We sell learning toys through our own web shop. Parents of children aged five and over ask us for a first step into programming without a screen. We need a small talking floor robot with a friendly head and arms. The child keys a route into the robot itself (forward, back, left, right, go, clear and one surprise action). The robot then drives it on our printed mat, square by square, while it speaks and lights its eyes.

It travels by parcel in a thin carton and must arrive working and unmarked. Returns come mostly from drives stripped by a child who held a wheel, and from robots that miss their square. It is used indoors on the smooth mat, among hair and crumbs. EN 71-1 and EN IEC 62115 apply: only a tool may open the way to the cells, and the fastener must stay with its cover. Our card costumes, up to 2 mm thick, hang from its hands.

The maker is a toy moulder with hand assembly. The line has screwdrivers, soldering irons, hand presses and a hot-tool press, but no gluing or welding, and it stocks two lengths of tapping screw at most.

| Need | Target or limit |
|---|---|
| Yearly volume | 100,000 |
| Factory cost, without cells | €12 at most, for a €45 shop price |
| Size | 120 wide, 110 deep, 150 mm high at most |
| Mat squares | 150 mm; it turns inside one |
| Position after one square | within 5 mm |
| Pace | 2 s a square at most |
| Mass with cells | 400 g at most |
| Supply | household cells, 4.5 V, 2 W; 2 h a set |
| Costume | 20 g |
| Hand leaning on the middle of it | 90 N |
| Drop onto a hard floor | 0.9 m |

**Design reasoning**

**Turning inside one square**

The mat sets the layout. The robot has to turn on the spot inside 150 mm and finish each square within 5 mm. Four wheels would scrub sideways in every turn, and the slip would go straight into the position. I use two driven wheels on one line and a passive skid in front. With a track of 76 mm and 36 mm tyres, a quarter turn is π × 76 / 4 = 60 mm at each tyre, or 190° of wheel.

The points furthest from the turning centre are the knuckles, at most 61.3 mm out, so the robot sweeps a circle of about 123 mm.

The skid is a 6 mm steel ball, 44 mm ahead of the axle, held in a boss under the nose by an acetal cap. I estimate the centre of mass 8 mm ahead of the axle, which leaves 36/44, or four fifths, of the weight on the tyres. The rear keys lie about 5.5 mm behind the axle. A hard 10 N press there gives 55 N mm, against 24 N mm from a 300 g robot, so it would tip. The boss of the battery door's screw stands 1.1 mm off the floor, 25.7 mm behind the axle, and stops it within 2.5°.

**A drive that a child can hold**

A square in 2 s means 75 mm/s. A small geared stepper would need no encoder, but at its usual 15 rpm these wheels make 28 mm/s, over 5 s a square. A brushed size 130 motor is cheap, which the €12 needs, and fast: 7,000 rpm at 4.5 V. I run the wheels at 51 rpm, or 96 mm/s, through 3 × 3 × 3.6 × 3.6 = 117 to 1.

Three stages would need wheels of about 49 teeth. At module 0.5, with the same room and wall round them, that case would reach down to 3.3 mm above the ground, through the base's floor skin at 5.9. Four stages with 30 and 36 teeth stay above it.

With costume the robot weighs at most 4.1 N. If a tenth of that is drag, each wheel needs 0.41 / 2 × 18 = 3.7 mN m. The motor stalls at about 5.5 mN m (4.5 V / 733 rad/s × 0.9 A). At 51 rpm it has 15 % of that left, which at 60 % efficiency is 58 mN m at the wheel.

That surplus is what strips gears. A stalled motor would put 5.5 × 117 × 0.6 = 385 mN m on the output gear: 43 N on a tooth 3 mm wide, roughly 80 MPa at its root, more than acetal carries. So the output gear is loose on a sleeve, and a spring presses their face teeth together with 1.33 N/mm × 4.4 mm = 5.9 N. The 35° flanks alone give 5.9 × 3.8 × 0.7 = 16 mN m. With friction I expect slip at 28, above the tyres' grip of about 23 (1.6 N × 0.8 × 18 mm). The clutch should therefore stay shut in normal driving and slip when a hand holds the wheel. That leaves 6 MPa on the tooth, with the slip torque to be tested.

Gears are moulded acetal and nylon, so that each mesh pairs the two. Long teeth give a contact ratio of 1.4, and still 1.05 with the nylon dry and the shafts 0.2 mm further apart. The first and third gears turn on 2 mm steel pins, and the whole train runs in a closed, greased case that keeps hair out.

The wheel is dished over the outer bearing. The tyre's middle lies at 13.6 mm from the case's inner face and the bearing at 13 to 15, so a lean hardly bends the axle. The 90 N hand puts 45 N on each wheel, 17.9 mm outboard of the drive's screws. That is 0.81 N m. A tongue under each case stands in two forks of the base and takes this moment together with two pads that lean on the base's screw posts, as a couple about 17 mm high.

Between the two cases there are 48.8 mm, and each motor needs 28.5 with its tabs. End to end they don't fit. I turn one drive half round about the vertical, so one motor lies ahead of the axle and one behind. The same drive then serves both sides, and one set of moulds with it.

**Counting the way**

A disc with twelve slots sits on the second gear's shaft, which makes 12.96 turns per wheel turn. That gives 156 pulses, or 0.73 mm each. One pulse of difference between the wheels is 0.55°, or 1.4 mm sideways over a square.

**Cells, boards and wires**

4.5 V means three alkaline cells in series. At 2 W they give 0.44 A. AAA cells hold perhaps 0.6 Ah at that drain, 1.4 h. AA cells hold about 1.5 Ah, 3.4 h, or 2.5 h at 3.3 V and 0.61 A. They lie lengthwise in the underside, where 69 g keeps the weight low, with the motors above the bay's roof.

The plus contacts sit 0.5 mm behind plastic lips, so a plus pole reaches them and a reversed cell's flat end doesn't. The door has two tongues and an M2.5 screw, held captive by a washer. The screw runs in a brass insert melted into the base, since a thread cut in ABS would wear with every change of cells.

The door must also hold the cells in a fall. Stopped within 5 mm, they push it with 0.069 × 9.81 × 0.9 / 0.005 = 122 N. That push is a mean; a springy stop peaks at about twice as much, 244 N. Flush with the underside, the door would have room for only 2 mm and two ribs, and I expect that to yield somewhere from 110 to 160 N. So it is a plain plate of 3.2 mm that stands 1.2 mm proud in the middle, still 1.8 mm off the floor. Tongues and screw hold it 64 mm apart, and the cells load 50 mm of that: 244 × (64 / 4 - 50 / 8) = 2,380 N mm, or 30 MPa in a plate 46.4 mm wide. ABS yields at about 40. Each tongue takes some 64 N, which makes 33 MPa at its root. A pad under the base thickens the lip that carries it to 2.8 mm, for 14 MPa. The screw draws its insert deeper into the hole, not out of it.

The main board lies level over the motors and carries the light barriers for both discs, which saves their wiring. A ten-core ribbon climbs through the hollow neck to the key board, and three cores go on to the eyes. Both lie in loops, so the head comes 70 mm off the torso while still plugged in. Cells, speaker and motors have different plug families.

**Shells without glue**

At 100,000 a year every shell is injection moulded. ABS, 2.2 mm thick in head and torso, is cheap and tough enough to try against the drop. With no gluing or welding, pieces trap each other. The neck's flange lies between the torso halves, the ear caps between the head shells, and the visor behind its frame. Two props carry a push on the visor into the crown. The chest dome is staked with the hot tool. Forty tapping screws hold shells, drives and boards, in two lengths, 6.5 and 9.5 mm.

Each arm enters the shoulder by an oblong neck, which stops it turning, and a flange screwed on inside holds it against a pull. Card slides into the 2.2 mm between palm and fingers.

The seven keys stand in a well in the crown, on a silicone mat with carbon pills. Contact comes after 0.6 mm. At 1 mm the key's legs meet the board, so a fist doesn't crush the domes.

**Order of work**

Drives are built and closed first. The base gets its insert, skid and contacts, then both drives from above, then the main board. Front torso with grille and speaker follows, then head and arms, and the rear torso closes over all. For service the rear torso comes off first, after four screws from behind and two from below.

**What holds and what doesn't**

- Size: met, 101 × 90 × 130 mm of 120 × 110 × 150.
- Turning inside a square: met without costume, about 123 mm, or 133 if 5 mm off centre, of 150. The buyer must give the costume's outline.
- Pace: to be tested with its ramps. At cruising speed a square takes 1.6 s; at 3.3 V from tired cells the motor's free speed gives 1.8 s.
- Position: to be tested. The stretched tyre stands about 0.3 mm proud, which is 2.5 mm a square, so the count must be set on real tyres.
- Mass: met by estimate, 305 to 345 g of 400.
- Supply: 4.5 V from household cells is met; 2 W and 2 h are to be tested, with 2.5 to 3.4 h estimated.
- Costume: 20 g puts 7 N mm on the arm's 13 × 7 mm neck, which is small; its grip in the slot is to be tested.
- Leaning hand: to be tested. I estimate 19 MPa and 0.55 mm of lift at the drive; a hand on one side of the head could nearly double that, close to yield, so the forks must be worked out for it.
- Drop: to be tested. At the cells' peak of 244 N I estimate 33 MPa in the door, against about 40 at which ABS yields. A stop within 4 mm reaches that, and the tongues' sharp roots, not counted here, need a radius. A door that gives way lets a child at the cells without a tool, so before release the test must show that it keeps them shut in after a 0.9 m drop.
- EN 71-1 and EN IEC 62115: to be tested, the door after its drop too; its screw needs a tool and stays with it.
- Cost: not costed; quotes are needed before release. Brushed motors, one drive used twice and trapped pieces serve it.
- Volume: moulding, stamping and heading suit it; the hand time for 40 screws each must be worked out.
- Parcel: not shown; the carton isn't in the model yet and must be tested with the robot.
- Speech and eyes: to be tested; the eyes' LEDs are still to be drawn.

Three weak spots stay open. The encoder sits on the motor's side of the clutch, so a held wheel loses its place unnoticed and the child must start again; it needs a disc on the wheel's side. The skid's boss clears the floor by only 0.9 mm, which suits the mat but not carpet; thicker crumbs catch on it, so its edge must be raised or sloped. And nothing senses an obstacle; the tyres or the clutch just slip. The buyer must say whether that calls for a sensor.

design.py (build123d, millimetres) builds the pieces and their assembly, and ends with product, the parts list, where each made piece names the folder of its shop programs. Its other words: bodies: what moves as one, the first standing still; joins: how the copies of a body hold; joints: a tree, each at 0 in the pose drawn; holds_by: the pair that keeps a setting, or hand, or load; flexible: thin and springy; stops: copies that meet at the end of a range; couples: gears, screws, belts and cables; rolls: how it runs on the floor; cables: drawn only; order: each copy with the way it comes from, and how far; show: about six seconds of the product at work; slack: loose by nature, but captive; along: threaded on before the wire is fixed; bends: pressed aside as the other moves; yearly: how many are made in a year; spec: the ratings, loads, sizes and flows of such a product; drives: what moves each axis; tools: tool points with their payload. Part 1 of 3:

FILE: design.py
import math
from functools import cache
from itertools import accumulate

from build123d import *


UP, DOWN, AHEAD, BACK, RIGHT = (0, 0, 1), (0, 0, -1), (0, -1, 0), (0, 1, 0), (1, 0, 0)

# ---------------------------------------------------------------- mouldings and screws
WALL = 2.2
LAP, LAP_PLAY, LAP_DEPTH = 1.05, 0.1, 1.5  # outer land, play and depth of a lapped seam
SPLIT = 0.05  # front and rear shells each stop this far short of y = 0
DRAFT, RIB_DRAFT = 1.0, 0.8
PARTING_LEAN = math.tan(math.radians(1.5))
FLAT_LEAN = 0.012  # rise of a flat face that lies along a mould's pull
SCREW_D, SCREW_HEAD = 2.2, (4.2, 1.8)
SHORT, LONG = 6.5, 9.5  # the two lengths of tapping screw
PILOT, CLEAR, BOSS = 1.8, 2.4, 4.4
SCREW_WELL, TUBE, TUBE_FLOOR = 4.6, 6.9, 1.6  # a counterbored screw tube: bore, outside and floor
STOUT_BOSS = 5.2  # the posts under the drives and the main board
GROOVE_W, GROOVE_DEPTH = 0.8, 0.3
DIMPLE_R, DIMPLE_DEPTH = 2, 0.5  # a round dent beside them

# ---------------------------------------------------------------- body
# From the floor up: z, half width, depth to the front, depth to the back
BODY = [(2.6, 34, 40.4, 32), (3.4, 36.2, 42.8, 34.2), (5, 37.4, 44.4, 35.5), (9, 38.1, 45.6, 36.3), (15, 38.5, 46.6, 36.8), (23, 38.7, 47, 37.1), (29, 38.9, 46, 36.7),
        (36, 39.1, 43.8, 35.8), (44, 39.3, 41, 34.3), (49, 39.2, 39.1, 33.1), (57, 37.3, 35.9, 30.8), (65, 34.6, 32.4, 28.2), (73, 31.4, 28.1, 25), (81, 27.6, 22.5, 20.8), (84, 26, 20, 19)]
BODY_FULLNESS = (2.6, 3.0)  # front, back; 2 is an ellipse
KEEL_Z, KEEL_R = 3, 370  # the underside is a shallow arc across the robot
FLOOR_Z, BASE_WALL = 5.9, 2.6
DECK_Z, DECK_T, DECK_RISE = 80.6, 1.9, 0.018  # top of the torso, under the head
NECK, NECK_FLANGE = (18, 13), 2.3  # half width and depth of the oval neck
# Wheel pod, from the inside out: x, bottom, top, depth to the front, depth to the back
POD = [(26.5, 4.6, 43, 23, 27), (30, 3.5, 45.8, 25.8, 29.6), (33.5, 2.8, 47.5, 27.7, 31.3), (38, 2.5, 48.3, 28.8, 32.2), (41.5, 2.7, 48, 28.4, 31.8), (44.5, 3.1, 46.1, 26.9, 30.2),
       (46.3, 4, 43.9, 25.3, 28.3), (47.7, 6, 41.5, 22.8, 25.4), (48.7, 8.3, 38.6, 19.6, 21.8), (49.6, 11.8, 34.8, 15, 16.6), (50.2, 16.5, 30.6, 9.2, 10.2), (50.5, 21.5, 26.5, 3.2, 3.5)]
POD_WIDEST_Z = 24
POD_FULLNESS = (3.0, 2.2)  # below, above
# The room in the base's pod, from the floor up: z, outer x, depth to the front, depth to the back
WHEEL_WELL = [(5.4, 43.8, 14.5, 16.5), (7, 45.6, 19.3, 21.8), (10, 46.9, 22.9, 25.8), (15, 47.8, 25.6, 28.7), (22, 48.2, 26.5, 29.8), (29, 48.35, 26.7, 30), (37, 48.5, 26.9, 30.2)]
POD_RIBS, POD_RIB = [(44.8, 23.6, 5.2, -7), (43.9, 18, 6.8, -2), (43.2, 12.4, 7.4, 0)], (1.6, 0.5)  # x, z, length, slant; width, height
POD_HUB, POD_RINGS = (1.5, 20), (5, 11.2)  # y and z of the rings on a pod's side, and their radii
POD_LINE = [(-2.9, 10.8), (-2.9, 4.1), (2.9, -4.1), (2.9, -10.8)]  # a line across them, from their middle
# Seam between base and torso at y = 0: x, z; it falls toward the front and the back
SEAM = [(0, 12.5), (10, 13), (20, 14.8), (30, 18.2), (40, 23.9), (45, 28.2), (50, 33), (56, 40)]
SEAM_FALL = 0.03
GATE_PAD = ((-2.4, 2.4), (36.2, 37.3), (9.9, 12))  # a flat for the gate, under the seam at the back
SEAM_LAP_X, SIDE_LAP_Z = 28, 55  # the seams are lapped this far to each side and this high
# Raised rim and waist band, a quarter of each: angle from the front, z of the lower and of the upper edge
RIM = [(0, 9.6, 27.1), (8, 9.7, 26.6), (14, 9.8, 24), (18.5, 10, 19.6), (22, 10.2, 16.2), (26, 10.5, 15), (33, 11.2, 15.8), (42, 12.3, 18), (49, 13.5, 21), (53, 14, 27), (56.5, 14.5, 36.5), (61, 15.1, 44.3),
       (69, 15.8, 48.2), (80, 16, 49.3), (90, 16, 49.6)]
WAIST = [(0, 50.1, 53.5), (30, 50.3, 53.7), (60, 50.9, 54.4), (90, 51, 54.8)]
RIM_HEIGHT, WAIST_HEIGHT, BEVEL = 0.7, 0.4, 0.7
CHEST_BARS, CHEST_BAR = [(0, 78.4, 13.6, 0), (0, 76.3, 9.4, 0)], (1.3, 0.4)  # x, z, length, slant; width, height
SHOULDER_Z, SHOULDER_R, SHOULDER_X = 68.3, 11.6, 37.7
COLLAR = (31, 13.6, 70)  # round the shoulder: half angle, half height, z
# Nose and the pocket under it: z, half width, reach from its centre
NOSE_Y = -42
NOSE = [(3.3, 11.9, 9.8), (4, 12.4, 10.3), (5.5, 12.6, 10.5), (8, 12.2, 10.4), (11, 10.8, 9.6), (13.5, 8.2, 8), (15, 5, 5.8), (15.7, 1.5, 2)]
NOSE_POCKET = [(2, 10.9, 8.8), (5.5, 10.7, 8.6), (8, 10.2, 8.4), (10.5, 8.9, 7.6), (12.3, 6.8, 6.4), (13.4, 3, 3.5)]
SKID_Y, SKID_BALL, SKID_BOSS, SKID_BOSS_Z = -41, 6, 8.3, 0.9
SKID_BORE, SKID_MOUTH = 6.3, 4.9
SKID_SCREWS, SKID_CAP_Z, SKID_CAP_T = [(-7.5, -39.5), (7.5, -39.5)], 9.8, 1.5
BASE_SCREWS, TOWER_Z = [(38, -19.7), (38, 25.7)], 26.5
TORSO_SCREWS, TORSO_JOINT_Y = [(19.5, 71.5), (28.5, 58)], -12

# ---------------------------------------------------------------- chest
CHEST_TILT = 22
CHEST = Plane((0, -36.6, 52.75), x_dir=(1, 0, 0), z_dir=(0, -math.cos(math.radians(CHEST_TILT)), math.sin(math.radians(CHEST_TILT))))  # the grille's seat
CHEST_RING = [(18.7, -3.4), (18.55, -1.5), (18.2, 0.3), (17.5, 1.6), (16.4, 2.2), (15.4, 2), (14.8, 1.3), (14.3, 0.4)]  # radius, height over the seat
CHEST_OPENING, GRILLE_R = 14.6, 16
GRILLE_DIP, GRILLE_T, GRILLE_SLOTS = 1.8, 1.4, 8
GRILLE_KEY = (2.4, 1.2)
DOME_R, DOME_H, DOME_T = 9.8, 7.2, 1.3
DOME_WEDGE = ([(-7.6, 4), (0, 3.6), (10.5, 4.4)], [(10.5, -2.6), (1, 0.1), (-7.6, 3)])  # upper and lower edge of the opening
DOME_PEGS, DOME_PEG_D, DOME_STAKE = [(0, 6.3), (0, -5)], 2, (3.4, 0.8)
SPEAKER_D, SPEAKER_H, SPEAKER_RIM, SPEAKER_GASKET, SPEAKER_SHEET = 28, 5, 2, 0.6, 0.5
SPEAKER_TRAY, SPEAKER_FLOOR, SPEAKER_CUP, SPEAKER_VENT = 2.6, 22, 13.5, 2.2
SPEAKER_SEAT, SPEAKER_SQUEEZE = 5.4, 0.3  # behind the grille's seat; how far the clamp squeezes the foam gasket
CLAMP_X, CLAMP_Y, CLAMP_Z, CLAMP_T = 20, -23.5, 50.3, 2.1

# ---------------------------------------------------------------- head
VISOR_R, VISOR_T = 80, 1.6  # the visor is part of a sphere
VISOR_CENTRE = Vector(0, 40, 103.2)
CROWN_Z = 96.5  # seam between crown and lower head
BROW_CENTRE, BROW_R = Vector(0, 18, 96), 59  # seam between crown and face frame, a sphere
# Right half of the window and of the head's outline, point by point from chin to top: x, z
WINDOW = [(0, 88.2), (9.5, 88.3), (18.5, 88.8), (26.5, 89.8), (33, 91.6), (37.3, 95.1), (39.1, 100.5), (38.2, 106.2), (35.1, 112), (30.4, 116.9), (24, 120.9), (16.5, 123.5), (8.4, 125), (0, 125.4)]
HEAD = [(0, 80.7), (10, 80.7), (20, 80.8), (29.2, 81.4), (37.6, 84.1), (43.6, 90.3), (44.8, 99), (42.2, 106.8), (38.4, 113.7), (32.9, 119.8), (25.9, 124.6), (17.7, 127.7), (9, 129.5), (0, 130)]
BEAD = 2  # width of the bead round the window
# Face rings, from the window outward: mm into the bead, share of the rest, mm behind the visor, more of that for each mm of the rest
FACE = [(-0.05, 0, 1, 0), (0, 0, 0, 0), (0.2, 0, -0.9, 0), (0.75, 0, -1.6, 0), (1.5, 0.02, -1.8, 0), (2, 0.17, -1.55, 0.05), (2, 0.42, -1, 0.35), (2, 0.63, -0.2, 0.9), (2, 0.79, 1.2, 1.5)]
# Skull rings behind them: share of the last face ring's y, y, and share of the outline's width, top and bottom
SKULL = [(0.82, 0, 0.988, 0.997, 0.962), (0.62, 0, 0.993, 0.999, 0.979), (0.4, 0, 0.996, 0.99, 0.988), (0.2, 0, 0.998, 0.978, 0.994), (0, 0, 1, 0.962, 1), (0, 6, 0.994, 0.94, 0.992),
         (0, 12, 0.972, 0.908, 0.98), (0, 18, 0.915, 0.855, 0.955), (0, 23, 0.81, 0.76, 0.88), (0, 27, 0.64, 0.6, 0.71), (0, 29.6, 0.42, 0.39, 0.47), (0, 30.8, 0.22, 0.2, 0.25), (0, 31.2, 0.07, 0.07, 0.09)]
VISOR_SEAT, VISOR_FLANGE = 1.2, 1.0
EAR_Z, EAR_R, EAR_X, EAR_CAP_X = 97.4, 12.7, 46.35, 48.1
EAR_CURVE, EAR_CAP_CURVE = 33, (28, 160)  # upright radius of the ear's face; upright and level radius of its cap
EAR_LINE, EAR_DIMPLE, EAR_BLEND = [(-1.5, 11), (-1.5, 3.5), (2.5, 0), (2.5, -10.8)], (-0.8, -0.8), 0.7  # on the cap, from its middle; the round of its rim
EAR_TAB = (9, 1.6, 6.6)  # length, thickness, height of its head
# Fin: z, inner x, outer x, half length
FIN = [(107, 39.6, 44, 5.6), (110, 39.6, 43.9, 5.3), (114, 39.7, 43.2, 4.3), (116.5, 39.8, 42.6, 3.5), (117.8, 40.1, 42, 2.6), (118.3, 40.7, 41.3, 1.2)]
FIN_RIB = [(107, 37, 42, 7.4), (110, 37.5, 41.6, 7.1), (114, 38.7, 40.8, 6.3), (115.2, 39.1, 40.5, 5.9), (115.7, 39.5, 40.1, 5.2)]
FIN_CORE = (41.5, 113.5)  # x and top of the pocket that thins a fin
TEMPLE, TEMPLE_Z = [(40.55, -26), (42.2, -17), (36, -17), (36, -26)], 101  # a flat inside the crown's front corners, which frees the core
HEAD_SCREW, HEAD_JOINT_Y, CROWN_LUG_T = (34.6, 89.1), -11, 1.5
EYE_X, EYE, EYE_BARS, EYE_PITCH, EYE_SLOT = 18.55, (7.15, 8.2), 8, 2.05, 1.15
MASK_T, LENS_T, CUP, CUP_T, CUP_DRAFT = 1.2, 1.1, (8, 8.9), 1.0, 1.5
LIGHT_BOX_SCREW, LIGHT_BOX_Y, LIGHT_BOX_LUG_T = (23, 86.1), -19.5, 1.5
MASK_PROP, MASK_PROP_SIZE = (12, 122.1), (1.6, 2.6)  # x and z of the props that carry a push on the visor into the crown
EYE_BOARD, EYE_BOARD_Y, EYE_BOARD_SCREW_X = (56, 20), -22.5, 5.5
KEY_WELL, KEY_WELL_Y, KEY_WELL_Z, KEY_WELL_T = (25, 21), -4, 122.4, 1.8
KEY_PITCH, KEY_PLAY, KEY_FLANGE, KEY_H, KEY_T, KEY_TRAVEL = 12.3, 0.25, 0.8, 4.8, 1.0, 1.0
ARROW, ARROW_CORNER = [(-7.6, -4), (7.6, -4), (0, 7.6)], 2.2
ENTER_D, SMALL_KEY_D, SMALL_KEYS = 11, 10, [(-15.5, 12.5), (15.5, 12.5)]
ARROW_KEYS = [((0, -KEY_PITCH), 180), ((0, KEY_PITCH), 0), ((KEY_PITCH, 0), -90), ((-KEY_PITCH, 0), 90)]  # place, turn
KEYS = [*(at for at, _ in ARROW_KEYS), (0, 0), *SMALL_KEYS]
KEY_LEG_D, ROUND_KEY_LEGS, ARROW_KEY_LEGS = 1.4, [(-5.3, 0), (5.3, 0)], [(-4.9, -2.9), (4.9, -2.9)]  # they stand in holes of the mat, and end the stroke on the board
KEY_POSTS = [(-14, -13), (14, -13), (-22.3, 5.5), (22.3, 5.5)]
KEY_Z = KEY_WELL_Z - KEY_WELL_T - KEY_T  # underside of the keys
MAT, MAT_T, MAT_H, MAT_PRELOAD = (52, 40), 1.4, 3.8, 0.3
PILL_Z, MAT_VENT = 0.9, (0.8, 0.3)  # a pill meets its comb after 0.6 of the key's 1 mm; width and depth of a dome's air groove
PILL = (3.5, 0.5)  # conductive rubber, cured onto the stub in each dome
KEY_BOARD, KEY_BOARD_Z = (54, 42), KEY_Z - MAT_H  # its top face

# ---------------------------------------------------------------- arms
ARM_X, ARM_WIDEST_X, ARM_WALL, ARM_PLATE_T = 37.8, 39.5, 1.8, 1.6
# Forearm, from fist to elbow: y, bottom, top, outer x
FOREARM = [(-37.6, 56.5, 65, 42), (-36.6, 53.2, 68.3, 44.9), (-33.7, 51.2, 70.1, 46.5), (-29.8, 50.5, 70.8, 46.9), (-27.3, 49.4, 71.9, 48.3), (-24, 49, 72.2, 48.7), (-19, 50, 71.7, 48.6),
           (-13, 53, 70, 48), (-7, 55.3, 68.8, 47.4), (-1, 56, 68.6, 47.3), (3.5, 56.5, 68, 46.8), (6.8, 57.6, 66.6, 45.2), (8.6, 59.3, 64.6, 42.8), (9.2, 60.8, 63, 41)]
SHOULDER_CAP_R, SHOULDER_CAP_X = 9.1, 45.1
GAUNTLET_BOSS = (-20, 60.8, 7.2, 50.6)  # y, z, radius, crest x
SHOULDER_DIMPLE, SHOULDER_LINE = (0, 71.3), [(0, 71.3), (0, 75.6)]  # y and z, on the cap
CUFF_LINE, CUFF_VENTS, CUFF_VENT = [(-11.4, 55.4), (-11.4, 68)], (-8.6, -6.8, -5), (59.4, 64.6)  # a seam across the forearm; y and ends of three slots behind it
HAND_X, HAND_Y, HAND_Z = 39, -29.6, (52.5, 68.6)  # the open side of the fist
FINGERS = [(66.9, 4.2, 0), (62.3, 4.6, 44.6), (57.8, 4.2, 44), (53.9, 3.4, 43)]  # z, width, outer x of the knuckle; the thumb has none
FINGER_TIP_X, FINGER_TIP_Y, KNUCKLE_Y = 41.7, -40.2, -39
PALM_X, PALM_T, PALM_Y, PALM_Z = 35, 1.8, (-39.5, -26.5), (50.6, 70.2)
ARM_SCREWS = [(-24, 60.7), (-16.5, 61.2)]
ARM_NECK, ARM_NECK_X, ARM_NECK_SCREW_Y = (13, 7), 35.25, 3.8  # the oblong neck that keys an arm into its shoulder: section, inner end, screws
ARM_FLANGE, ARM_SHIFT = (7.9, 6.2, 3.6), 3.6  # radius, half height and thickness of the flange on it; how far it slides forward behind the shoulder's wall
PALM_ROOT, PALM_RIB = 2.2, 1.3

# ---------------------------------------------------------------- wheel drives: z runs outward along the axle from the case's inner face but the tyre
AXLE_Y, WHEEL_R, TRACK, TYRE_W = 3, 18, 76, 6
GEARBOX_X = 24.4
DRIVES = [Plane((side * GEARBOX_X, AXLE_Y, WHEEL_R), x_dir=(0, side, 0), z_dir=(side, 0, 0)) for side in (1, -1)]
MODULE, SHIFT, BACKLASH = 0.5, 0.35, 0.1
PINION_TIP, PINION_ROOT, WHEEL_ADDENDUM = 3.15, 2, 0.4  # long teeth: the contact ratio is 1.4, and 1.15 with the shafts 0.2 further apart
NYLON_SWELL = 0.07  # the nylon wheels' tips are moulded this much lower, and grow to size in room air
PINION, WHEELS = 10, (36, 36, 30, 30)  # teeth, from the axle to the motor
TRAIN_ANGLES = (140, 80, -5, -12)  # direction from each shaft to the next
SHAFTS, PHASES = [(0, 0)], [0]
for teeth, angle in zip(WHEELS, TRAIN_ANGLES):
    centres = MODULE * (teeth + PINION) / 2
    SHAFTS.append((SHAFTS[-1][0] + centres * math.cos(math.radians(angle)), SHAFTS[-1][1] + centres * math.sin(math.radians(angle))))
    PHASES.append((angle + 180 - (180 - (angle - PHASES[-1]) * teeth) / PINION) % (360 / PINION))
OUTPUT_AT, THIRD_AT, SECOND_AT, FIRST_AT, MOTOR_AT = SHAFTS
LEVEL_A, LEVEL_B, LEVEL_C = (1.7, 3.6), (4, 6), (6.4, 8.4)  # the three planes of the train
CASE_T, CASE_WALL, CASE_SPLIT, COVER_Z, CASE_BOSS = 1.4, 1.3, 5.5, (8.8, 10.1), 2.1
CASE_ROOM = [(OUTPUT_AT, 10.1), (MOTOR_AT, 5.2), (FIRST_AT, 8.6), (SECOND_AT, 8.6), (THIRD_AT, 10.1)]
CASE_SCREWS, CASE_EAR_T = [(13, 26), (-14.5, -5.3)], 2
LUGS, LUG_Z, LUG_Y = (-16.5, 0.5), -4.3, (8.3, 10.4)
GUSSETS, GUSSET_Y, GUSSET_T = (LUGS[0] + 3.7, LUGS[1] - 3.7, LUGS[1] + 3.7), (3.8, 15.5), 1.2  # they brace the shelf from below and above
FOOT_L, FOOT_T, FOOT_Y, FOOT_PLAY = 26, 2, -11.8, 0.05  # a tongue under the case; it sets track and toe, and takes the wheel's moment with the shelf
CLASP_GRIP, CLASP_T, CLASP_Z = 4.5, 1.7, 9.7  # the base holds each end of the tongue: length held, wall, top
PIN_D, PIN_L, PIN_Z = 2, 10, -1
ENCODER_SHAFT_Z, ENCODER_COLLAR = (-7, 10.5), (3, 1, LEVEL_A[0] - 0.1)  # a collar: diameter, from, to
PIN_BOSS, PIN_BOSS_Z, PIN_END_ROOM = 4.4, 7.8, 0.3  # blind seats in the cover, which keep the pins in
GATE_WELL, GATE_WELL_R = (2.2, 0.5), 4.4  # a dimple that sinks the stub of a pin gate below a gear's face: diameter and depth, radius
PINION_RELIEF = 0.4  # in the cover, over the stub on the motor's pinion
PIN_PRESS, PIN_SEAT, PIN_RUN, GEAR_HUB = 1.95, 1.98, 2.1, 4  # bores for a pin: tight in acetal, tight in the case, running
AXLE_D, AXLE_PRESS, AXLE_RUN, AXLE_Z, AXLE_COLLAR = 2.5, 2.48, 2.6, (-0.2, 20.6), (6.4, 12, 12.8)
SLEEVE_D, SLEEVE_PLAY, SLEEVE_FLANGE, SLEEVE_TAIL = 4.6, 0.2, (11, 5.2), (3.7, CASE_T + 0.25)  # flange and tail: diameter and end
SLEEVE_SEAT, SLEEVE_PRESS = 9, 2.43  # end of the output gear's seat; the bore is still 0.05 tight when the nylon has swollen
HUB_CAP = 1  # pinion, disc and wheel have blind bores, and are pressed until the shaft meets this floor
CLUTCH_TEETH, CLUTCH_TOOTH = 8, (1.7, 0.6)  # 35 degree flanks: 6 N of spring slip at about 28 mN m
OUTPUT_TOP, OUTPUT_HUB = 7, (6.8, 8)
CLUTCH_SPRING = dict(wire=0.5, outer=6.2, active_coils=2.5, free_length=8.4, fitted_length=AXLE_COLLAR[1] - OUTPUT_HUB[1])
SNOUT = (8.4, 13, 15)  # bore, inner and outer end
TYRE_Z = TRACK / 2 - GEARBOX_X  # middle of the tyre
RIM_R, RIM_T, RIDGE, TYRE_GRIP, TREADS, TREAD = 15.5, 1.4, (0.8, 1.6), 0.4, 48, (0.9, 0.4)
DISC_R, DISC_Z, DISC_SLOTS, DISC_SLOT = 8.5, (ENCODER_SHAFT_Z[0] - HUB_CAP, -6.8), 12, (4.2, 7.3)
MOTOR_D, MOTOR_FLATS, MOTOR_L, MOTOR_CAP, MOTOR_TABS, MOTOR_TAB_X = 20.1, 15.1, 25, 5, 3, 6.6  # size 130
MOTOR_BOSS, MOTOR_SHAFT_L, MOTOR_Z, MOTOR_SLEEVE = (6.1, 1.6), 8, -0.5, 10

# ---------------------------------------------------------------- cells and boards
CELL_D, CELL_L, CELL_NUB, CELL_PITCH, CELL_Z = 14.3, 50.3, (5.1, 1.2), 14.8, 12.4  # IEC LR6
CONTACT_T, CONTACT_W, CONTACT_H, CONTACT_BUTTON, CONTACT_TAB = 0.4, 13, 14, (1.8, 1.4), (3.6, 5.6, 1.5)
CONTACT_CORNER, CONTACT_BEND = 0.3, 0.2
CELL_SPRING = dict(wire=0.5, outer=5.6, active_coils=3, free_length=8.2, fitted_length=4.4)
BAY_L = 2 * CONTACT_T + CONTACT_BUTTON[1] + CELL_L + CELL_SPRING["fitted_length"]
BAY_W, BAY_Y, BAY_Z, BAY_T = 44.6, -4.75, 19.9, 1.5  # width, middle, ceiling, wall
CONTACT_SLOT, CONTACT_LIP = 0.6, (1.7, 1.6)  # the lip: thickness and overlap. The button lies 0.5 behind it: LR6's least pip of 1.0 reaches it, a cell's flat end doesn't
DOOR, DOOR_Z, DOOR_CORNER = (46.4, BAY_L + 3.4), 5, 1.9
DOOR_TAB = (36, 18, 31.5)  # the tab that carries the screw: width at its root and at its end, y of that end
DOOR_T, DOOR_EDGE = 3.2, 0.6  # it stands proud of the underside, to hold the cells in a fall; the bevel round it
DOOR_ROOT = 3.2  # length of a tongue's root on the door; it ends under the contacts
DOOR_TONGUES, DOOR_TONGUE, DOOR_TONGUE_Z = (-14.5, 14.5), (9, 2.2), (4.7, 5.9)
DOOR_SCREW, DOOR_WASHER = (2.5, 8, (5, 2.1)), (4.8, 0.5)  # ISO 7045, and the retaining washer that keeps it in the door
HEEL_Z = 1.1  # the boss of the door's screw keeps the robot from tipping back
DOOR_SCREW_Y, DOOR_BOSS, DOOR_BOSS_Z, DOOR_SCREW_Z = 28.7, 7.6, 6.4, 5.2
NUT_D, NUT_L, NUT_BOSS = 3.5, 4, 8  # a knurled M2.5 heat-set insert
NUT_HOLE, NUT_FLOOR_Z, NUT_RELIEF = 3.2, 8.5, 1  # the moulded hole that it is melted into, flush with the boss: diameter, floor, room for the melt
NUT_Z = NUT_FLOOR_Z + NUT_RELIEF
LEAD_FORKS, LEAD_FORK = (-4, 4), (2.4, 1.4, 2.8)  # x of the forks that keep the minus lead on the bay's roof, under the encoder discs; a prong's size
BOARD_T = 1.6
MAIN_BOARD, MAIN_BOARD_Y, MAIN_BOARD_Z = (55, 42), 5.5, 50
MAIN_BOARD_POSTS = [(-8.8, 17.5), (8.8, -11.5)]
BARRIER, BARRIER_GAP = (13, 6.4, 10.5), (5, 7.8)  # slotted light barrier
BARRIER_AT = [tuple(drive.from_local_coords((*SECOND_AT, sum(DISC_Z) / 2)))[:2] for drive in DRIVES]
SWITCH, SWITCH_LEVER, SWITCH_TRAVEL, SWITCH_Y = (10.6, 4.5, 4.4), (2, 4, 1.5), 4, 24.5
SWITCH_Z = MAIN_BOARD_Z + BOARD_T + SWITCH[2] / 2
SLIDER_KNOB, SLIDER_FLANGE, SLIDER_Y = (6, 4.2), (16.5, 6.6), (27, 28.1, 32.3)
SLIDER_PANEL, SLIDER_PANEL_Y, SLIDER_PLAY = (17, 8), (28.5, 30.1), 0.5
# JST series: pitch, length beyond the pins, width, height of the socket and of the mated plug. Cells and speaker have one each, which fits nowhere else
SERIES = {"PH": (2, 3.9, 4.5, 6, 8), "XH": (2.5, 4.9, 5.75, 7, 9.8), "ZH": (1.5, 3, 3.5, 4.5, 6)}
# Sockets: series, ways, x, y on their board, turn, and whether they hang under it
MAIN_SOCKETS = {"cells": ("XH", 2, 19.5, -16.3, 0, False), "left motor": ("PH", 2, -17, 16.5, 0, True), "right motor": ("PH", 2, 1.5, -17, 0, False),
                "speaker": ("ZH", 2, -8, -17, 0, False), "head": ("PH", 10, 0, 4.5, 0, False)}
KEY_SOCKETS = {"body": ("PH", 10, 0, 6.2, 0, True), "eyes": ("PH", 3, 7.5, -6.4, 0, True)}
EYE_SOCKETS = {"eye board": ("PH", 3, 0, 0, 90, True)}
LEAD_D, LEAD_BEND = 1, 3.5


# ================================================================ plain bodies
def slab(x=(-90, 90), y=(-90, 90), z=(-20, 160)):
    return Solid.make_box(x[1] - x[0], y[1] - y[0], z[1] - z[0], Plane((x[0], y[0], z[0])))


def post(at, along, d, length, draft=0.0):
    """A round post that is d across at its start and grows by its draft."""
    plane = Plane(at, z_dir=along)
    if not draft:
        return Solid.make_cylinder(d / 2, length, plane)
    return Solid.make_cone(d / 2, d / 2 + length * math.tan(math.radians(draft)), length, plane)


def pilot(at, along, depth):
    """The hole in which a screw cuts its thread."""
    return post(at, along, PILOT, depth, -RIB_DRAFT)


def blade(at, along, wide, size, length, draft=RIB_DRAFT):
    """A rib whose section is size at its start (the first size lies along wide) and grows by its draft."""
    plane, grow = Plane(at, x_dir=wide, z_dir=along), 2 * length * math.tan(math.radians(draft))
    return Solid.make_loft([Wire.make_rect(*size, plane), Wire.make_rect(size[0] + grow, size[1] + grow, plane.offset(length))], ruled=True)


def wedge(*ends):
    """A rib between two level rectangles, each given as z, x from and to, y from and to."""
    return Solid.make_loft([Wire.make_polygon([(x0, y0, z), (x1, y0, z), (x1, y1, z), (x0, y1, z)]) for z, x0, x1, y0, y1 in ends], ruled=True)


def lines(*points):
    return [Edge.make_line(a, b) for a, b in zip(points, points[1:])]


def turned(profile, axis=Axis.Z):
    """A body of revolution from the edges of its half section."""
    return Solid.revolve(Face(Wire(profile)), 360, axis)


def gable(z, rise, up=False):
    """All below a level that lies at z over y = 0 and rises to the front and the back; or all above it."""
    far = 160 if up else -20
    return Solid.extrude(Face(Wire.make_polygon([(-90, 0, z), (-90, 90, z + 90 * rise), (-90, 90, far), (-90, -90, far), (-90, -90, z + 90 * rise)])), (180, 0, 0))


def both_sides(*shapes):
    return [side for shape in shapes for side in (shape, shape.mirror(Plane.YZ))]


def paired(*places):
    return [(side * x, other) for x, other in places for side in (1, -1)]


def across(half, y=0.0, lift=0.0):
    """A curve from left to right, seen from the front, given the x and z of its right half."""
    return Edge.make_spline([(x, y, z + lift) for x, z in [*((-x, z) for x, z in half[:0:-1]), *half]])


# ================================================================ sculpted bodies
def smooth(rows):
    """The rows with one more in each gap, on curves that pass through them and never overshoot."""
    gaps = [max(abs(v - u) for u, v in zip(a, b)) for a, b in zip(rows, rows[1:])]
    rates = [[(v - u) / h for u, v in zip(a, b)] for a, b, h in zip(rows, rows[1:], gaps)]
    inner = [[math.copysign(min(abs(p * k + q * h) / (h + k), 3 * abs(p), 3 * abs(q)), p) if p * q > 0 else 0 for p, q in zip(a, b)] for a, b, h, k in zip(rates, rates[1:], gaps, gaps[1:])]
    slopes, out = [rates[0], *inner, rates[-1]], [tuple(rows[0])]
    for k, h in enumerate(gaps):
        out += [tuple((a + b) / 2 + h * (p - q) / 8 for a, b, p, q in zip(rows[k], rows[k + 1], slopes[k], slopes[k + 1])), tuple(rows[k + 1])]
    return out


def oval_point(angle, u0, middle, u1, v0, v1, fullness, lean=0.0):
    """A point of a section from u0 to u1 and v0 to v1, which parts at v = 0 and leans in from there. fullness: a number, or one for each side of u and v."""
    c, s = math.cos(math.radians(angle)), round(math.sin(math.radians(angle)), 12)
    n = fullness(c > 0, s > 0) if callable(fullness) else fullness
    size = (abs(c) ** n + abs(s) ** n) ** (-1 / n)
    v = size * abs(s) * (v1 if s > 0 else v0)
    half = abs((u1 if c > 0 else u0) - middle)
    return middle + size * c * (half - min(lean * abs(v), half / 4)), v


def oval(*section):
    return [oval_point(k * 360 / 32, *section) for k in range(32)]


def sunk(rings, depth, along):
    """The rings moved into their body by depth, square to its surface; flat end rings stay flat."""
    if not depth:
        return rings
    normals, half = [], len(rings) // 2
    for i, ring in enumerate(rings):
        before, after = rings[max(i - 1, 0)], rings[min(i + 1, len(rings) - 1)]
        normals.append([(ring[(j + 1) % len(ring)] - ring[j - 1]).cross(after[j] - before[j]).normalized() for j in range(len(ring))])
    outward = math.copysign(depth, depth * normals[half][0].dot(rings[half][0] - rings[half][len(rings[half]) // 2]))
    moved = [[p - n * outward for p, n in zip(ring, ways)] for ring, ways in zip(rings, normals)]
    for end in (0, -1):
        if max(p.dot(along) for p in rings[end]) - min(p.dot(along) for p in rings[end]) < 1e-6:
            level = sum(p.dot(along) for p in moved[end]) / len(moved[end])
            moved[end] = [p + along * (level - p.dot(along)) for p in moved[end]]
    return moved


def halved(ring, steps=range(17)):
    """A section as two splines that meet on the parting at y = 0."""
    half = len(ring) // 2
    ring = [Vector(p.X, 0, p.Z) if j % half == 0 else p for j, p in enumerate(ring)]
    return Wire([Edge.make_spline(run, parameters=list(steps)) for run in (ring[:half + 1], [*ring[half:], ring[0]])])


def skinned(*runs):
    """A solid through runs of sections, each run one smooth face; the very first and last sections are flat."""
    faces = [face for run in runs for face in Shell.make_loft(run, ruled=len(run) == 2).faces()]
    return Solid(Shell([*faces, Face(runs[0][0]), Face(runs[-1][-1])])).fix()


def closed(ring, start=0):
    return Wire([Edge.make_spline(ring[start:] + ring[:start], periodic=True, parameters=list(range(len(ring) + 1)))])


@cache
def belly(depth=0.0):
    """The body without pods and shoulders, depth under its surface."""
    rings = [[Vector(x, y, z) for x, y in oval(-half, 0, half, -front, back, lambda right, rear: BODY_FULLNESS[rear], PARTING_LEAN)] for z, half, front, back in smooth(BODY if depth < LAP else BODY[1:])]
    return Solid.make_loft([halved(ring) for ring in sunk(rings, depth, Vector(0, 0, 1))])


@cache
def pod(depth=0.0):
    rings = [[Vector(x, y, z) for z, y in oval(low, POD_WIDEST_Z, high, -front, back, lambda up, rear: POD_FULLNESS[up], PARTING_LEAN)] for x, low, high, front, back in smooth(POD)]
    return Solid.make_loft([halved(ring) for ring in sunk(rings, depth, Vector(1, 0, 0))])


@cache
def wheel_well(depth=0.0):
    rings = [[Vector(x, y, z) for x, y in oval(POD[0][0], TRACK / 2, out, -front, back, 2.7)] for z, out, front, back in smooth(WHEEL_WELL)]
    return Solid.make_loft([closed(ring, 16) for ring in sunk(rings, depth, Vector(0, 0, 1))])


def nose(depth=0.0, rows=NOSE):
    rings = [[Vector(x, NOSE_Y + y, z) for x, y in oval(-half, 0, half, -reach, reach, 2.2)] for z, half, reach in smooth(rows)]
    return Solid.make_loft([closed(ring, 8) for ring in sunk(rings, depth, Vector(0, 0, 1))])


def shoulder(depth=0.0):
    x, r, z = SHOULDER_X - depth, SHOULDER_R - depth, SHOULDER_Z
    corner = Edge.make_spline([(28, 0, z + r), (x - 3.4, 0, z + r - 0.6), (x - 0.15, 0, z + r - 2.4 + depth / 2)], [(1, 0, -0.03), (0.35, 0, -1)])
    section = [*lines((22, 0, z), (22, 0, z + r - 0.1), corner @ 0), corner, *lines(corner @ 1, (x, 0, z + 1.5), (x, 0, z), (22, 0, z))]
    return turned(section, Axis((0, 0, z), (1, 0, 0)))


@cache
def trunk(depth=0.0):
    """Belly, pods and shoulders as one."""
    return belly(depth).fuse(*both_sides(pod(depth), shoulder(depth)))


def on_belly(angle, z, height, rows=smooth(smooth(BODY))):
    """The point so high over the belly, at an angle from the front."""
    a, b = next((a, b) for a, b in zip(rows, rows[1:]) if b[0] >= z)
    half, front, back = (u + (v - u) * (z - a[0]) / (b[0] - a[0]) + height for u, v in zip(a[1:], b[1:]))
    return Vector(*oval_point(angle - 90, -half, 0, half, -front, back, lambda right, rear: BODY_FULLNESS[rear], PARTING_LEAN), z)


def belt(quarter, height):
    """A raised band with bevelled edges, all round the belly."""
    rows = smooth(quarter)
    front = [*((-a, low, high) for a, low, high in rows[:0:-1]), *rows]
    steps = [0, *accumulate(math.hypot(0.7 * (b[0] - a[0]), b[2] - a[2]) for a, b in zip(front, front[1:]))]
    steep = [min((steps[j] - steps[i]) / (0.7 * (front[j][0] - front[i][0])), 3.5) for i, j in ((max(k - 1, 0), min(k + 1, len(front) - 1)) for k in range(len(front)))]

    def ring(share, inset, rise):
        levels = [(a, (1 - share) * (low + inset) + share * (high - inset * k)) for (a, low, high), k in zip(front, steep)]
        return halved([on_belly(a + turn, z, rise) for turn in (0, 180) for a, z in levels[:-1]], steps)

    def cap(z):
        return halved([Vector(p.X / 2, p.Y / 2, z) for p in (on_belly(a + turn, z, 0) for turn in (0, 180) for a, _, _ in front[:-1])], steps)

    crest, feet = [ring(k / 4, BEVEL / 2, height) for k in range(5)], [ring(share, -BEVEL, -height / 2) for share in (0, 1)]
    return skinned([cap(rows[0][1] - 1), feet[0]], [feet[0], crest[0]], crest, [crest[-1], feet[1]], [feet[1], cap(rows[-1][2] + 1)])


@cache
def belly_rim():
    return belt(RIM, RIM_HEIGHT)


def collar():
    """The raised band round a shoulder."""
    reach, half, z = COLLAR
    foot, *crest = ([on_belly(90 + size * v, z + size * u, rise) for u, v in oval(-half, 0, half, -reach, reach, 2)] for size, rise in ((1, -0.35), (0.92, RIM_HEIGHT), (0.73, RIM_HEIGHT), (0.55, RIM_HEIGHT)))
    inner, outer = (halved([Vector(x, 0.8 * p.Y, z + 0.8 * (p.Z - z)) for p in ring]) for x, ring in ((20, foot), (SHOULDER_X - 0.5, crest[-1])))
    foot, crest = halved(foot), [halved(ring) for ring in crest]
    return skinned([inner, foot], [foot, crest[0]], crest, [crest[-1], outer])


def welts(body, places, section):
    """Short round ribs on the front of a body."""
    wide, high = section
    radius, ribs = (wide ** 2 / 4 + high ** 2) / (2 * high), []
    for x, z, length, slant in places:
        way, rings = Vector(math.cos(math.radians(slant)), 0, math.sin(math.radians(slant))), []
        end = [(length / 2, 0.35), (length / 2 - 0.25, 0.72), (length / 2 - 0.7, 0.94), (length / 2 - 1.4, 1)]
        for along, size in [*((-a, k) for a, k in end), (0, 1), *end[::-1]]:
            point, normal = body.find_intersection_points(Axis(Vector(x, -80, z) + way * along, (0, 1, 0)))[0]
            rings.append(Wire.make_circle(radius * size, Plane(point - normal * (radius - high), x_dir=-normal, z_dir=way - normal * way.dot(normal))))
        ribs.append(Solid.make_loft(rings))
    return ribs


def below_seam(lift=0.0):
    sections = []
    for y in (-70, 0, 70):
        top = across(SEAM, y, lift - SEAM_FALL * abs(y))
        sections.append(Wire([top, *lines(top @ 1, (SEAM[-1][0], y, -15), (-SEAM[-1][0], y, -15), top @ 0)]))
    return Solid.make_loft(sections, ruled=True)


def within_seam(depth):
    """An upright prism whose side lies depth under the belly's surface all along the seam."""
    ring = []
    for angle in range(0, 360, 10):
        near = on_belly(angle, SEAM[2][1], 0)
        (x0, z0), (x1, z1) = next((a, b) for a, b in zip(SEAM, SEAM[1:]) if b[0] >= abs(near.X))
        point = on_belly(angle, z0 + (z1 - z0) * (abs(near.X) - x0) / (x1 - x0) - SEAM_FALL * abs(near.Y), -depth)
        ring.append(Vector(point.X, point.Y, FLOOR_Z))
    return Solid.extrude(Face(closed(ring, 9)), (0, 0, 20))


def above_keel():
    sag = KEEL_R - math.sqrt(KEEL_R ** 2 - 60 ** 2)
    keel = Edge.make_three_point_arc((-60, -70, KEEL_Z + sag), (0, -70, KEEL_Z), (60, -70, KEEL_Z + sag))
    return Solid.extrude(Face(Wire([keel, *lines(keel @ 1, (60, -70, 150), (-60, -70, 150), keel @ 0)])), (0, 140, 0))


def chest_circle(radius, forward):
    """A circle that leans with the chest, moved straight forward from the grille's seat."""
    return Wire.make_circle(radius, Plane(CHEST.origin - Vector(0, forward, 0), x_dir=-CHEST.y_dir, z_dir=CHEST.z_dir))


def chest_bore(radius, front, back, grow=0.0):
    return Solid.make_loft([chest_circle(radius, front), chest_circle(radius + grow, back)], ruled=True)


def visor_y(x, z, radius=VISOR_R):
    return VISOR_CENTRE.Y - math.sqrt(radius ** 2 - x ** 2 - (z - VISOR_CENTRE.Z) ** 2)


def ball(radius, centre=VISOR_CENTRE):
    """A sphere whose poles and seam lie clear of the face."""
    return Solid.make_sphere(radius, Plane(centre, x_dir=(0, 1, 0), z_dir=(0, 0, 1)))


def round_face(half):
    return [*half, *((-x, z) for x, z in half[-2:0:-1])]


def face_ring(bead, share=0, behind=0, more=0):
    ring = []
    for (x0, z0), (x1, z1) in zip(round_face(WINDOW), round_face(HEAD)):
        gap = math.hypot(x1 - x0, z1 - z0)
        out = (bead + share * (gap - BEAD)) / gap
        x, z = x0 + (x1 - x0) * out, z0 + (z1 - z0) * out
        ring.append(Vector(x, visor_y(x, z) + behind + more * (gap - BEAD), z))
    return ring


@cache
def skull(depth=0.0):
    """The head without ears: at depth 0 its skin, which rolls in round the window; else the room behind the visor's seat."""
    rings = [face_ring(*row) for row in FACE]
    for share, y, wide, top, low in SKULL:
        rings.append([Vector(x * wide, p.Y * share + y, CROWN_Z + (z - CROWN_Z) * (top if z > CROWN_Z else low)) for p, (x, z) in zip(rings[len(FACE) - 1], round_face(HEAD))])
    if depth:
        seat = VISOR_SEAT + 0.8 * (WALL - depth)
        rings = [face_ring(seat - 0.1, 0, -2), face_ring(seat, 0, 0.5), *sunk(rings, depth, Vector(0, 1, 0))[len(FACE) - 1:]]
    rings = [[Vector(*row[k:k + 3]) for k in range(0, len(row), 3)] for row in smooth([[v for p in ring for v in p] for ring in rings])]
    flat = closed([Vector(p.X * 0.97, -50 if depth else -15, VISOR_CENTRE.Z + (p.Z - VISOR_CENTRE.Z) * 0.97) for p in rings[0]])
    body = skinned([flat, closed(rings[0])], [closed(ring) for ring in rings])
    return body & ball(VISOR_R + 0.3 * (WALL - depth)) if depth else body


def ear_arc(x, radius, y=0.0):
    return Edge.make_three_point_arc(*((x - radius * (1 - math.cos(a)), y, EAR_Z + radius * math.sin(a)) for a in (-0.6, 0, 0.6)))


def inboard_of(arcs, ruled=False):
    return Solid.make_loft([Wire([arc, *lines(arc @ 1, (20, (arc @ 1).Y, (arc @ 1).Z), (20, (arc @ 0).Y, (arc @ 0).Z), arc @ 0)]) for arc in arcs], ruled)


def inboard_of_ear(x, lean=FLAT_LEAN):
    """All that lies inboard of the ear's arched face, whose crest is at x."""
    return inboard_of([ear_arc(x - lean * abs(y), EAR_CURVE, y) for y in (-16, 0, 16)], ruled=True)


def ear_round(depth=0.0):
    return Solid.make_cylinder(EAR_R - depth, 20, Plane((30, 0, EAR_Z), x_dir=(0, 0, 1), z_dir=(1, 0, 0)))


def ear_barrel(depth=0.0):
    return ear_round(depth) & inboard_of_ear(EAR_X - 0.9 * depth)


@cache
def head(depth=0.0):
    return skull(depth).fuse(*both_sides(ear_barrel(depth)))


@cache
def head_shell():
    return head() - head(WALL)


def crown_room(play=0.0):
    """The part of space that belongs to the crown."""
    return ball(BROW_R + play, BROW_CENTRE) & gable(CROWN_Z, FLAT_LEAN, up=True)


def fin(rows):
    return Solid.make_loft([closed([Vector(x, y, z) for x, y in oval(x0, (x0 + x1) / 2, x1, -half, half, 2.4)], 8) for z, x0, x1, half in smooth(rows)])


def key_well(grow, z0, z1):
    rings = [[Vector(x, KEY_WELL_Y + y, z) for x, y in oval(-KEY_WELL[0] - g, 0, KEY_WELL[0] + g, -KEY_WELL[1] - g, KEY_WELL[1] + g, 3)] for z, g in ((z0, grow), (z1, grow + 0.07 * (z1 - z0)))]
    return Solid.make_loft([closed(ring, 8) for ring in rings], ruled=True)


def window_plate(radius, thickness, *bosses):
    """A piece of sphere that fills the window, laps its seat and clears the bosses there."""
    outline = closed([Vector(p.X, -50, p.Z) for p in face_ring(VISOR_FLANGE)])
    plate = (ball(radius) & Solid.extrude(Face(outline), (0, 40, 0))) - ball(radius - thickness)
    return plate.cut(*(post((x, -50, z), (0, 1, 0), BOSS + 0.9, 40) for x, z in paired(*bosses)))


def eye_tube(x, grow, y0, y1, draft=CUP_DRAFT):
    """An oval tube behind an eye, which widens toward the back."""
    ends = [(y, grow + (y - EYE_BOARD_Y) * math.tan(math.radians(draft))) for y in (y0, y1)]
    return Solid.make_loft([Wire.make_ellipse(CUP[1] + g, CUP[0] + g, Plane((x, y, VISOR_CENTRE.Z), x_dir=(0, 0, 1), z_dir=(0, 1, 0))) for y, g in ends], ruled=True)


@cache
def forearm(depth=0.0):
    """At depth 0 the forearm's skin, else the room in it, which opens toward the torso."""
    middle, rows = ARM_WIDEST_X, FOREARM
    if depth:
        (y0, *first), (y1, *last) = rows[1], rows[-3]
        middle, rows = ARM_X - 0.8, [(y, low + depth, high - depth, out - depth) for y, low, high, out in [(y0 + 0.6 * depth, *first), *rows[2:-3], (y1 - 0.2 * depth, *last)]]
    rings = [[Vector(middle + x, y, z) for z, x in oval(low, (low + high) / 2, high, -5, out - middle, 2.2)] for y, low, high, out in smooth(rows)]
    return Solid.make_loft([closed(ring, 24) for ring in rings])


def shoulder_cap(depth=0.0):
    r, top, z = SHOULDER_CAP_R - depth, SHOULDER_CAP_X - depth, SHOULDER_Z
    foot = (34, 0, z + r + (0.15 if depth else -0.3))
    dome = Edge.make_spline([(ARM_WIDEST_X, 0, z + r - 0.1), (top - 2.4, 0, z + r - 1.3), (top - 0.7, 0, z + 0.58 * r), (top, 0, z + 0.5)], [(1, 0, -0.08), (0.03, 0, -1)])
    return turned([*lines((34, 0, z), foot, dome @ 0), dome, *lines(dome @ 1, (top, 0, z), (34, 0, z))], Axis((0, 0, z), (1, 0, 0)))


def gauntlet_boss(depth=0.0):
    y, z, radius, crest = GAUNTLET_BOSS
    r, top, foot = radius - depth, crest - depth, crest - 4.5 - 2 * depth
    arc = Edge.make_spline([(foot, y, z + r), (top - 1.6, y, z + 0.76 * r), (top, y, z + 0.3)], [(1, 0, -0.2), (0.02, 0, -1)])
    return turned([arc, *lines(arc @ 1, (top, y, z), (foot, y, z), arc @ 0)], Axis((0, y, z), RIGHT))


@cache
def arm_room(depth):
    return forearm(depth) + shoulder_cap(depth)


def dome(depth=0.0):
    r, h = DOME_R - depth, DOME_H - depth
    arc = Edge.make_spline([(r * math.cos(a), 0, h * math.sin(a)) for a in (k * math.pi / 12 for k in range(7))], [(-0.03, 0, 1), (-1, 0, 0)])
    return turned([arc, *lines(arc @ 1, (0, 0, 0), arc @ 0)]).rotate(Axis.Z, 200)


def dome_wedge(play=0.0):
    upper, lower = (Edge.make_three_point_arc(*((x + play * (x < 0), y + side * play, -1) for x, y in edge)) for edge, side in zip(DOME_WEDGE, (-1, 1)))
    return Solid.extrude(Face(Wire([upper, *lines(upper @ 1, lower @ 0), lower, *lines(lower @ 1, upper @ 0)])), (0, 0, DOME_H + 2))


# ================================================================ outlines
def gear_outline(teeth, swell=0.0):
    """Involute teeth of 20 degrees; pinions are shifted outward and wheels inward by as much."""
    shift, pitch = SHIFT if teeth == PINION else -SHIFT, MODULE * teeth / 2
    base = pitch * math.cos(math.radians(20))
    root, tip = (PINION_ROOT, PINION_TIP) if teeth == PINION else (pitch - MODULE * (1.25 - shift), pitch + WHEEL_ADDENDUM - swell)
    involute = lambda r: math.sqrt((r / base) ** 2 - 1) - math.acos(base / r)
    thick = MODULE * (math.pi / 2 + 2 * shift * math.tan(math.radians(20))) - BACKLASH / 2
    half = lambda r: thick / (2 * pitch) + involute(pitch) - involute(max(r, base))
    at = lambda r, a: Vector(r * math.cos(a), r * math.sin(a))
    flank, edges, step = [base + (tip - base) * t ** 1.5 for t in (0, 0.25, 0.5, 0.75, 1)], [], 2 * math.pi / teeth
    for a in (k * step for k in range(teeth)):
        edges += [Edge.make_line(at(root, a - half(root)), at(base, a - half(base))), Edge.make_spline([at(r, a - half(r)) for r in flank]),
                  Edge.make_three_point_arc(at(tip, a - half(tip)), at(tip, a), at(tip, a + half(tip))), Edge.make_spline([at(r, a + half(r)) for r in flank[::-1]]),
                  Edge.make_line(at(base, a + half(base)), at(root, a + half(root))), Edge.make_three_point_arc(at(root, a + half(root)), at(root, a + step / 2), at(root, a + step - half(root)))]
    return Face(Wire(edges))

def case_outline(grow):
    """A belt round the gears' rooms, grown by so much."""
    rounds, touches, edges = [(Vector(*at), r + grow) for at, r in CASE_ROOM], [], []
    for (a, ra), (b, rb) in zip(rounds, [*rounds[1:], rounds[0]]):
        touches.append(math.atan2((b - a).Y, (b - a).X) - math.acos((ra - rb) / (b - a).length))
    on = lambda k, angle: rounds[k % len(rounds)][0] + Vector(math.cos(angle), math.sin(angle)) * rounds[k % len(rounds)][1]
    for k, angle in enumerate(touches):
        turn = (angle - touches[k - 1]) % (2 * math.pi)
        edges += [Edge.make_three_point_arc(on(k, angle - turn), on(k, angle - turn / 2), on(k, angle)), Edge.make_line(on(k, angle), on(k + 1, angle))]
    return Face(Wire(edges))


def motor_outline(grow=0.0):
    with BuildSketch() as outline:
        Circle(MOTOR_D / 2 + grow)
        Rectangle(MOTOR_FLATS + 2 * grow, 2 * MOTOR_D, mode=Mode.INTERSECT)
    return outline.face()


def arrow_outline(grow=0.0):
    with BuildSketch() as outline:
        Polygon(*ARROW, align=None)
        if grow:
            offset(amount=grow, kind=Kind.INTERSECTION)
        fillet(outline.vertices(), ARROW_CORNER + grow)
    return outline.face()


def round_outline(d):
    return lambda grow=0.0: Face(Wire.make_circle(d / 2 + grow))


def clutch_teeth():
    wide, high = CLUTCH_TOOTH
    section = Face(Wire.make_polygon([(SLEEVE_D / 2 - 0.3, y, SLEEVE_FLANGE[1] + z) for y, z in ((-wide / 2, 0), (0, high), (wide / 2, 0), (0, -0.3))]))
    tooth = Solid.extrude(section, ((SLEEVE_FLANGE[0] - SLEEVE_D) / 2, 0, 0))
    return [tooth.rotate(Axis.Z, k * 360 / CLUTCH_TEETH) for k in range(CLUTCH_TEETH)]


def door_outline(grow=0.0):
    root, narrow, end = DOOR_TAB
    right = [(DOOR[0] / 2, DOOR_FRONT), (DOOR[0] / 2, DOOR_FRONT + DOOR[1]), (root / 2, DOOR_FRONT + DOOR[1]), (narrow / 2, end)]
    with BuildSketch() as outline:
        Polygon(*right, *((-x, y) for x, y in right[::-1]), align=None)
        fillet(outline.vertices(), DOOR_CORNER)
        if grow:
            offset(amount=grow)
    return outline.face()


def panel_lines(at, *paths, rings=()):
    """Lines and rings as seen from the side, in y and z from at."""
    with BuildSketch() as pattern:
        for radius in sorted(rings, reverse=True):
            Circle(radius + GROOVE_W / 2)
            Circle(radius - GROOVE_W / 2, mode=Mode.SUBTRACT)
        for a, b in ((Vector(a), Vector(b)) for path in paths for a, b in zip(path, path[1:])):
            SlotCenterPoint((a + b) / 2, b, GROOVE_W)
    return Pos(*at) * pattern.sketch


def engraved(body, pattern, x):
    """The body with a pattern sunk into its side; x lies inside it."""
    cutters = [Solid.extrude(Plane.YZ.offset(x) * face, (15, 0, 0)) - body.translate((-GROOVE_DEPTH, 0, 0)) for face in pattern.faces()]
    return body.cut(*cutters)


def dimple(body, y, z):
    """The ball that dents a body's side there."""
    point, normal = body.find_intersection_points(Axis((80, y, z), (-1, 0, 0)))[0]
    return Solid.make_sphere(DIMPLE_R, Plane(point + normal * (DIMPLE_R - DIMPLE_DEPTH), x_dir=normal, z_dir=normal.cross(Vector(BACK))))


def contact_outline(cells):
    """Corners of a flat contact plate for one or two cells, about the middle of their axes."""
    half, top = (CONTACT_W + (cells - 1) * CELL_PITCH) / 2 - 0.15, BAY_Z - CELL_Z
    right = [(half, top - CONTACT_H), (half, top - 2), (half - 0.4, top), (CONTACT_TAB[0] / 2, top), (CONTACT_TAB[0] / 2, top + CONTACT_TAB[1])]
    return [*right, *((-x, y) for x, y in right[::-1])]


def bay_end(rear):
    """The inside of an end wall of the bay, at the height of the cells' axes: z points into the bay, y up."""
    side = 1 if rear else -1
    return Plane((0, BAY_Y + side * BAY_L / 2, CELL_Z), x_dir=(side, 0, 0), z_dir=(0, -side, 0))


BAY_ENDS = [bay_end(False), bay_end(True)]
CONTACT_HOLE_Y = BAY_Z - CELL_Z + CONTACT_TAB[1] - CONTACT_TAB[0] / 2
CONTACTS = [(1, -CELL_PITCH), (2, CELL_PITCH / 2)]  # cells served and x, at each end of the bay
DOOR_FRONT = BAY_Y - DOOR[1] / 2
GEARBOX_POSTS = [drive.from_local_coords((x, LUG_Y[0], LUG_Z)) for drive in DRIVES for x in LUGS]


# ================================================================ base
def drive_clasps():
    """Two forks on the bay's side, each round one end of the tongue under a drive, with a buttress toward the wheel."""
    slot, middle, low = (FOOT_T + 2 * FOOT_PLAY, FOOT_L + 2 * FOOT_PLAY), GEARBOX_X + FOOT_T / 2, FLOOR_Z - 0.8
    inner, outer = BAY_W / 2 + BAY_T / 2, middle + slot[0] / 2 + CLASP_T
    with BuildPart() as clasps:
        for side in (-1, 1):
            add(blade(((inner + outer) / 2, AXLE_Y + side * (slot[1] + CLASP_T - CLASP_GRIP) / 2, CLASP_Z), DOWN, RIGHT, (outer - inner, CLASP_GRIP + CLASP_T), CLASP_Z - low))
            y = AXLE_Y + side * (slot[1] / 2 - CLASP_GRIP + GUSSET_T)
            add(wedge((CLASP_Z - 0.3, outer - 1, outer + 0.3, y - GUSSET_T / 2, y + GUSSET_T / 2), (low, outer - 1, outer + 5, y - GUSSET_T / 2 - 0.1, y + GUSSET_T / 2 + 0.1)))
        add([blade((middle, AXLE_Y, FLOOR_Z), UP, RIGHT, slot, CLASP_Z, 0.5), blade((middle, AXLE_Y, CLASP_Z - 0.5), UP, RIGHT, slot, 1, 40)], mode=Mode.SUBTRACT)
    return clasps.solids()


def battery_bay():
    """The bay as a block, with all that stands on it or beside it."""
    roof = BAY_Z + BAY_T
    with BuildPart() as bay:
        with BuildSketch(Plane.XY.offset(roof)):
            with Locations((0, BAY_Y)):
                RectangleRounded(BAY_W + 2 * BAY_T - 0.2, BAY_L + 2 * BAY_T - 0.2, BAY_T)
        extrude(amount=FLOOR_Z - 1 - roof, taper=-RIB_DRAFT)
        with BuildSketch(Plane.XY.offset(FLOOR_Z - 0.6)):  # a foot round it, for the door's rebate
            with Locations((0, BAY_Y)):
                RectangleRounded(DOOR[0] + 2.2, DOOR[1] + 2.6, 3)
        extrude(amount=1.2)
        add(slab((-DOOR_TAB[0] / 2, DOOR_TAB[0] / 2), (DOOR_FRONT + DOOR[1], 40), (FLOOR_Z - 0.6, FLOOR_Z + 0.6)) & belly(BASE_WALL - 0.6))
        add([post((0, DOOR_SCREW_Y, NUT_FLOOR_Z), DOWN, DOOR_BOSS + 3, NUT_FLOOR_Z - FLOOR_Z + 0.5, DRAFT), post((0, DOOR_SCREW_Y, NUT_Z + NUT_L), DOWN, NUT_BOSS, NUT_L + NUT_RELIEF + 0.5, DRAFT)])
        add([blade((x, AXLE_Y + side * (LEAD_D + LEAD_FORK[1] + 0.04) / 2, roof + LEAD_FORK[2]), DOWN, RIGHT, LEAD_FORK[:2], LEAD_FORK[2] + 0.3) for x in LEAD_FORKS for side in (-1, 1)])
        add([*(post(at, DOWN, STOUT_BOSS, at.Z - roof + 0.5, DRAFT) for at in GEARBOX_POSTS), *both_sides(*drive_clasps())])
        add([pilot(at, DOWN, at.Z - BAY_Z - 0.95) for at in GEARBOX_POSTS], mode=Mode.SUBTRACT)
        add([post((x, y, MAIN_BOARD_Z), DOWN, STOUT_BOSS, MAIN_BOARD_Z - roof + 0.5, DRAFT) - pilot((x, y, MAIN_BOARD_Z), DOWN, 6) for x, y in MAIN_BOARD_POSTS])
        for drive in DRIVES:  # a saddle under each motor and two stops behind it
            add(blade(drive.from_local_coords((MOTOR_AT[0], MOTOR_AT[1] - MOTOR_D / 2, -17)), DOWN, RIGHT, (1.4, 8), 3))
            add([blade(drive.from_local_coords((MOTOR_AT[0] + x, MOTOR_AT[1] + 3, MOTOR_Z - MOTOR_L - 1.55)), DOWN, RIGHT, (2.7, 1.4), 16) for x in (-5.3, 5.3)])
    return bay.part
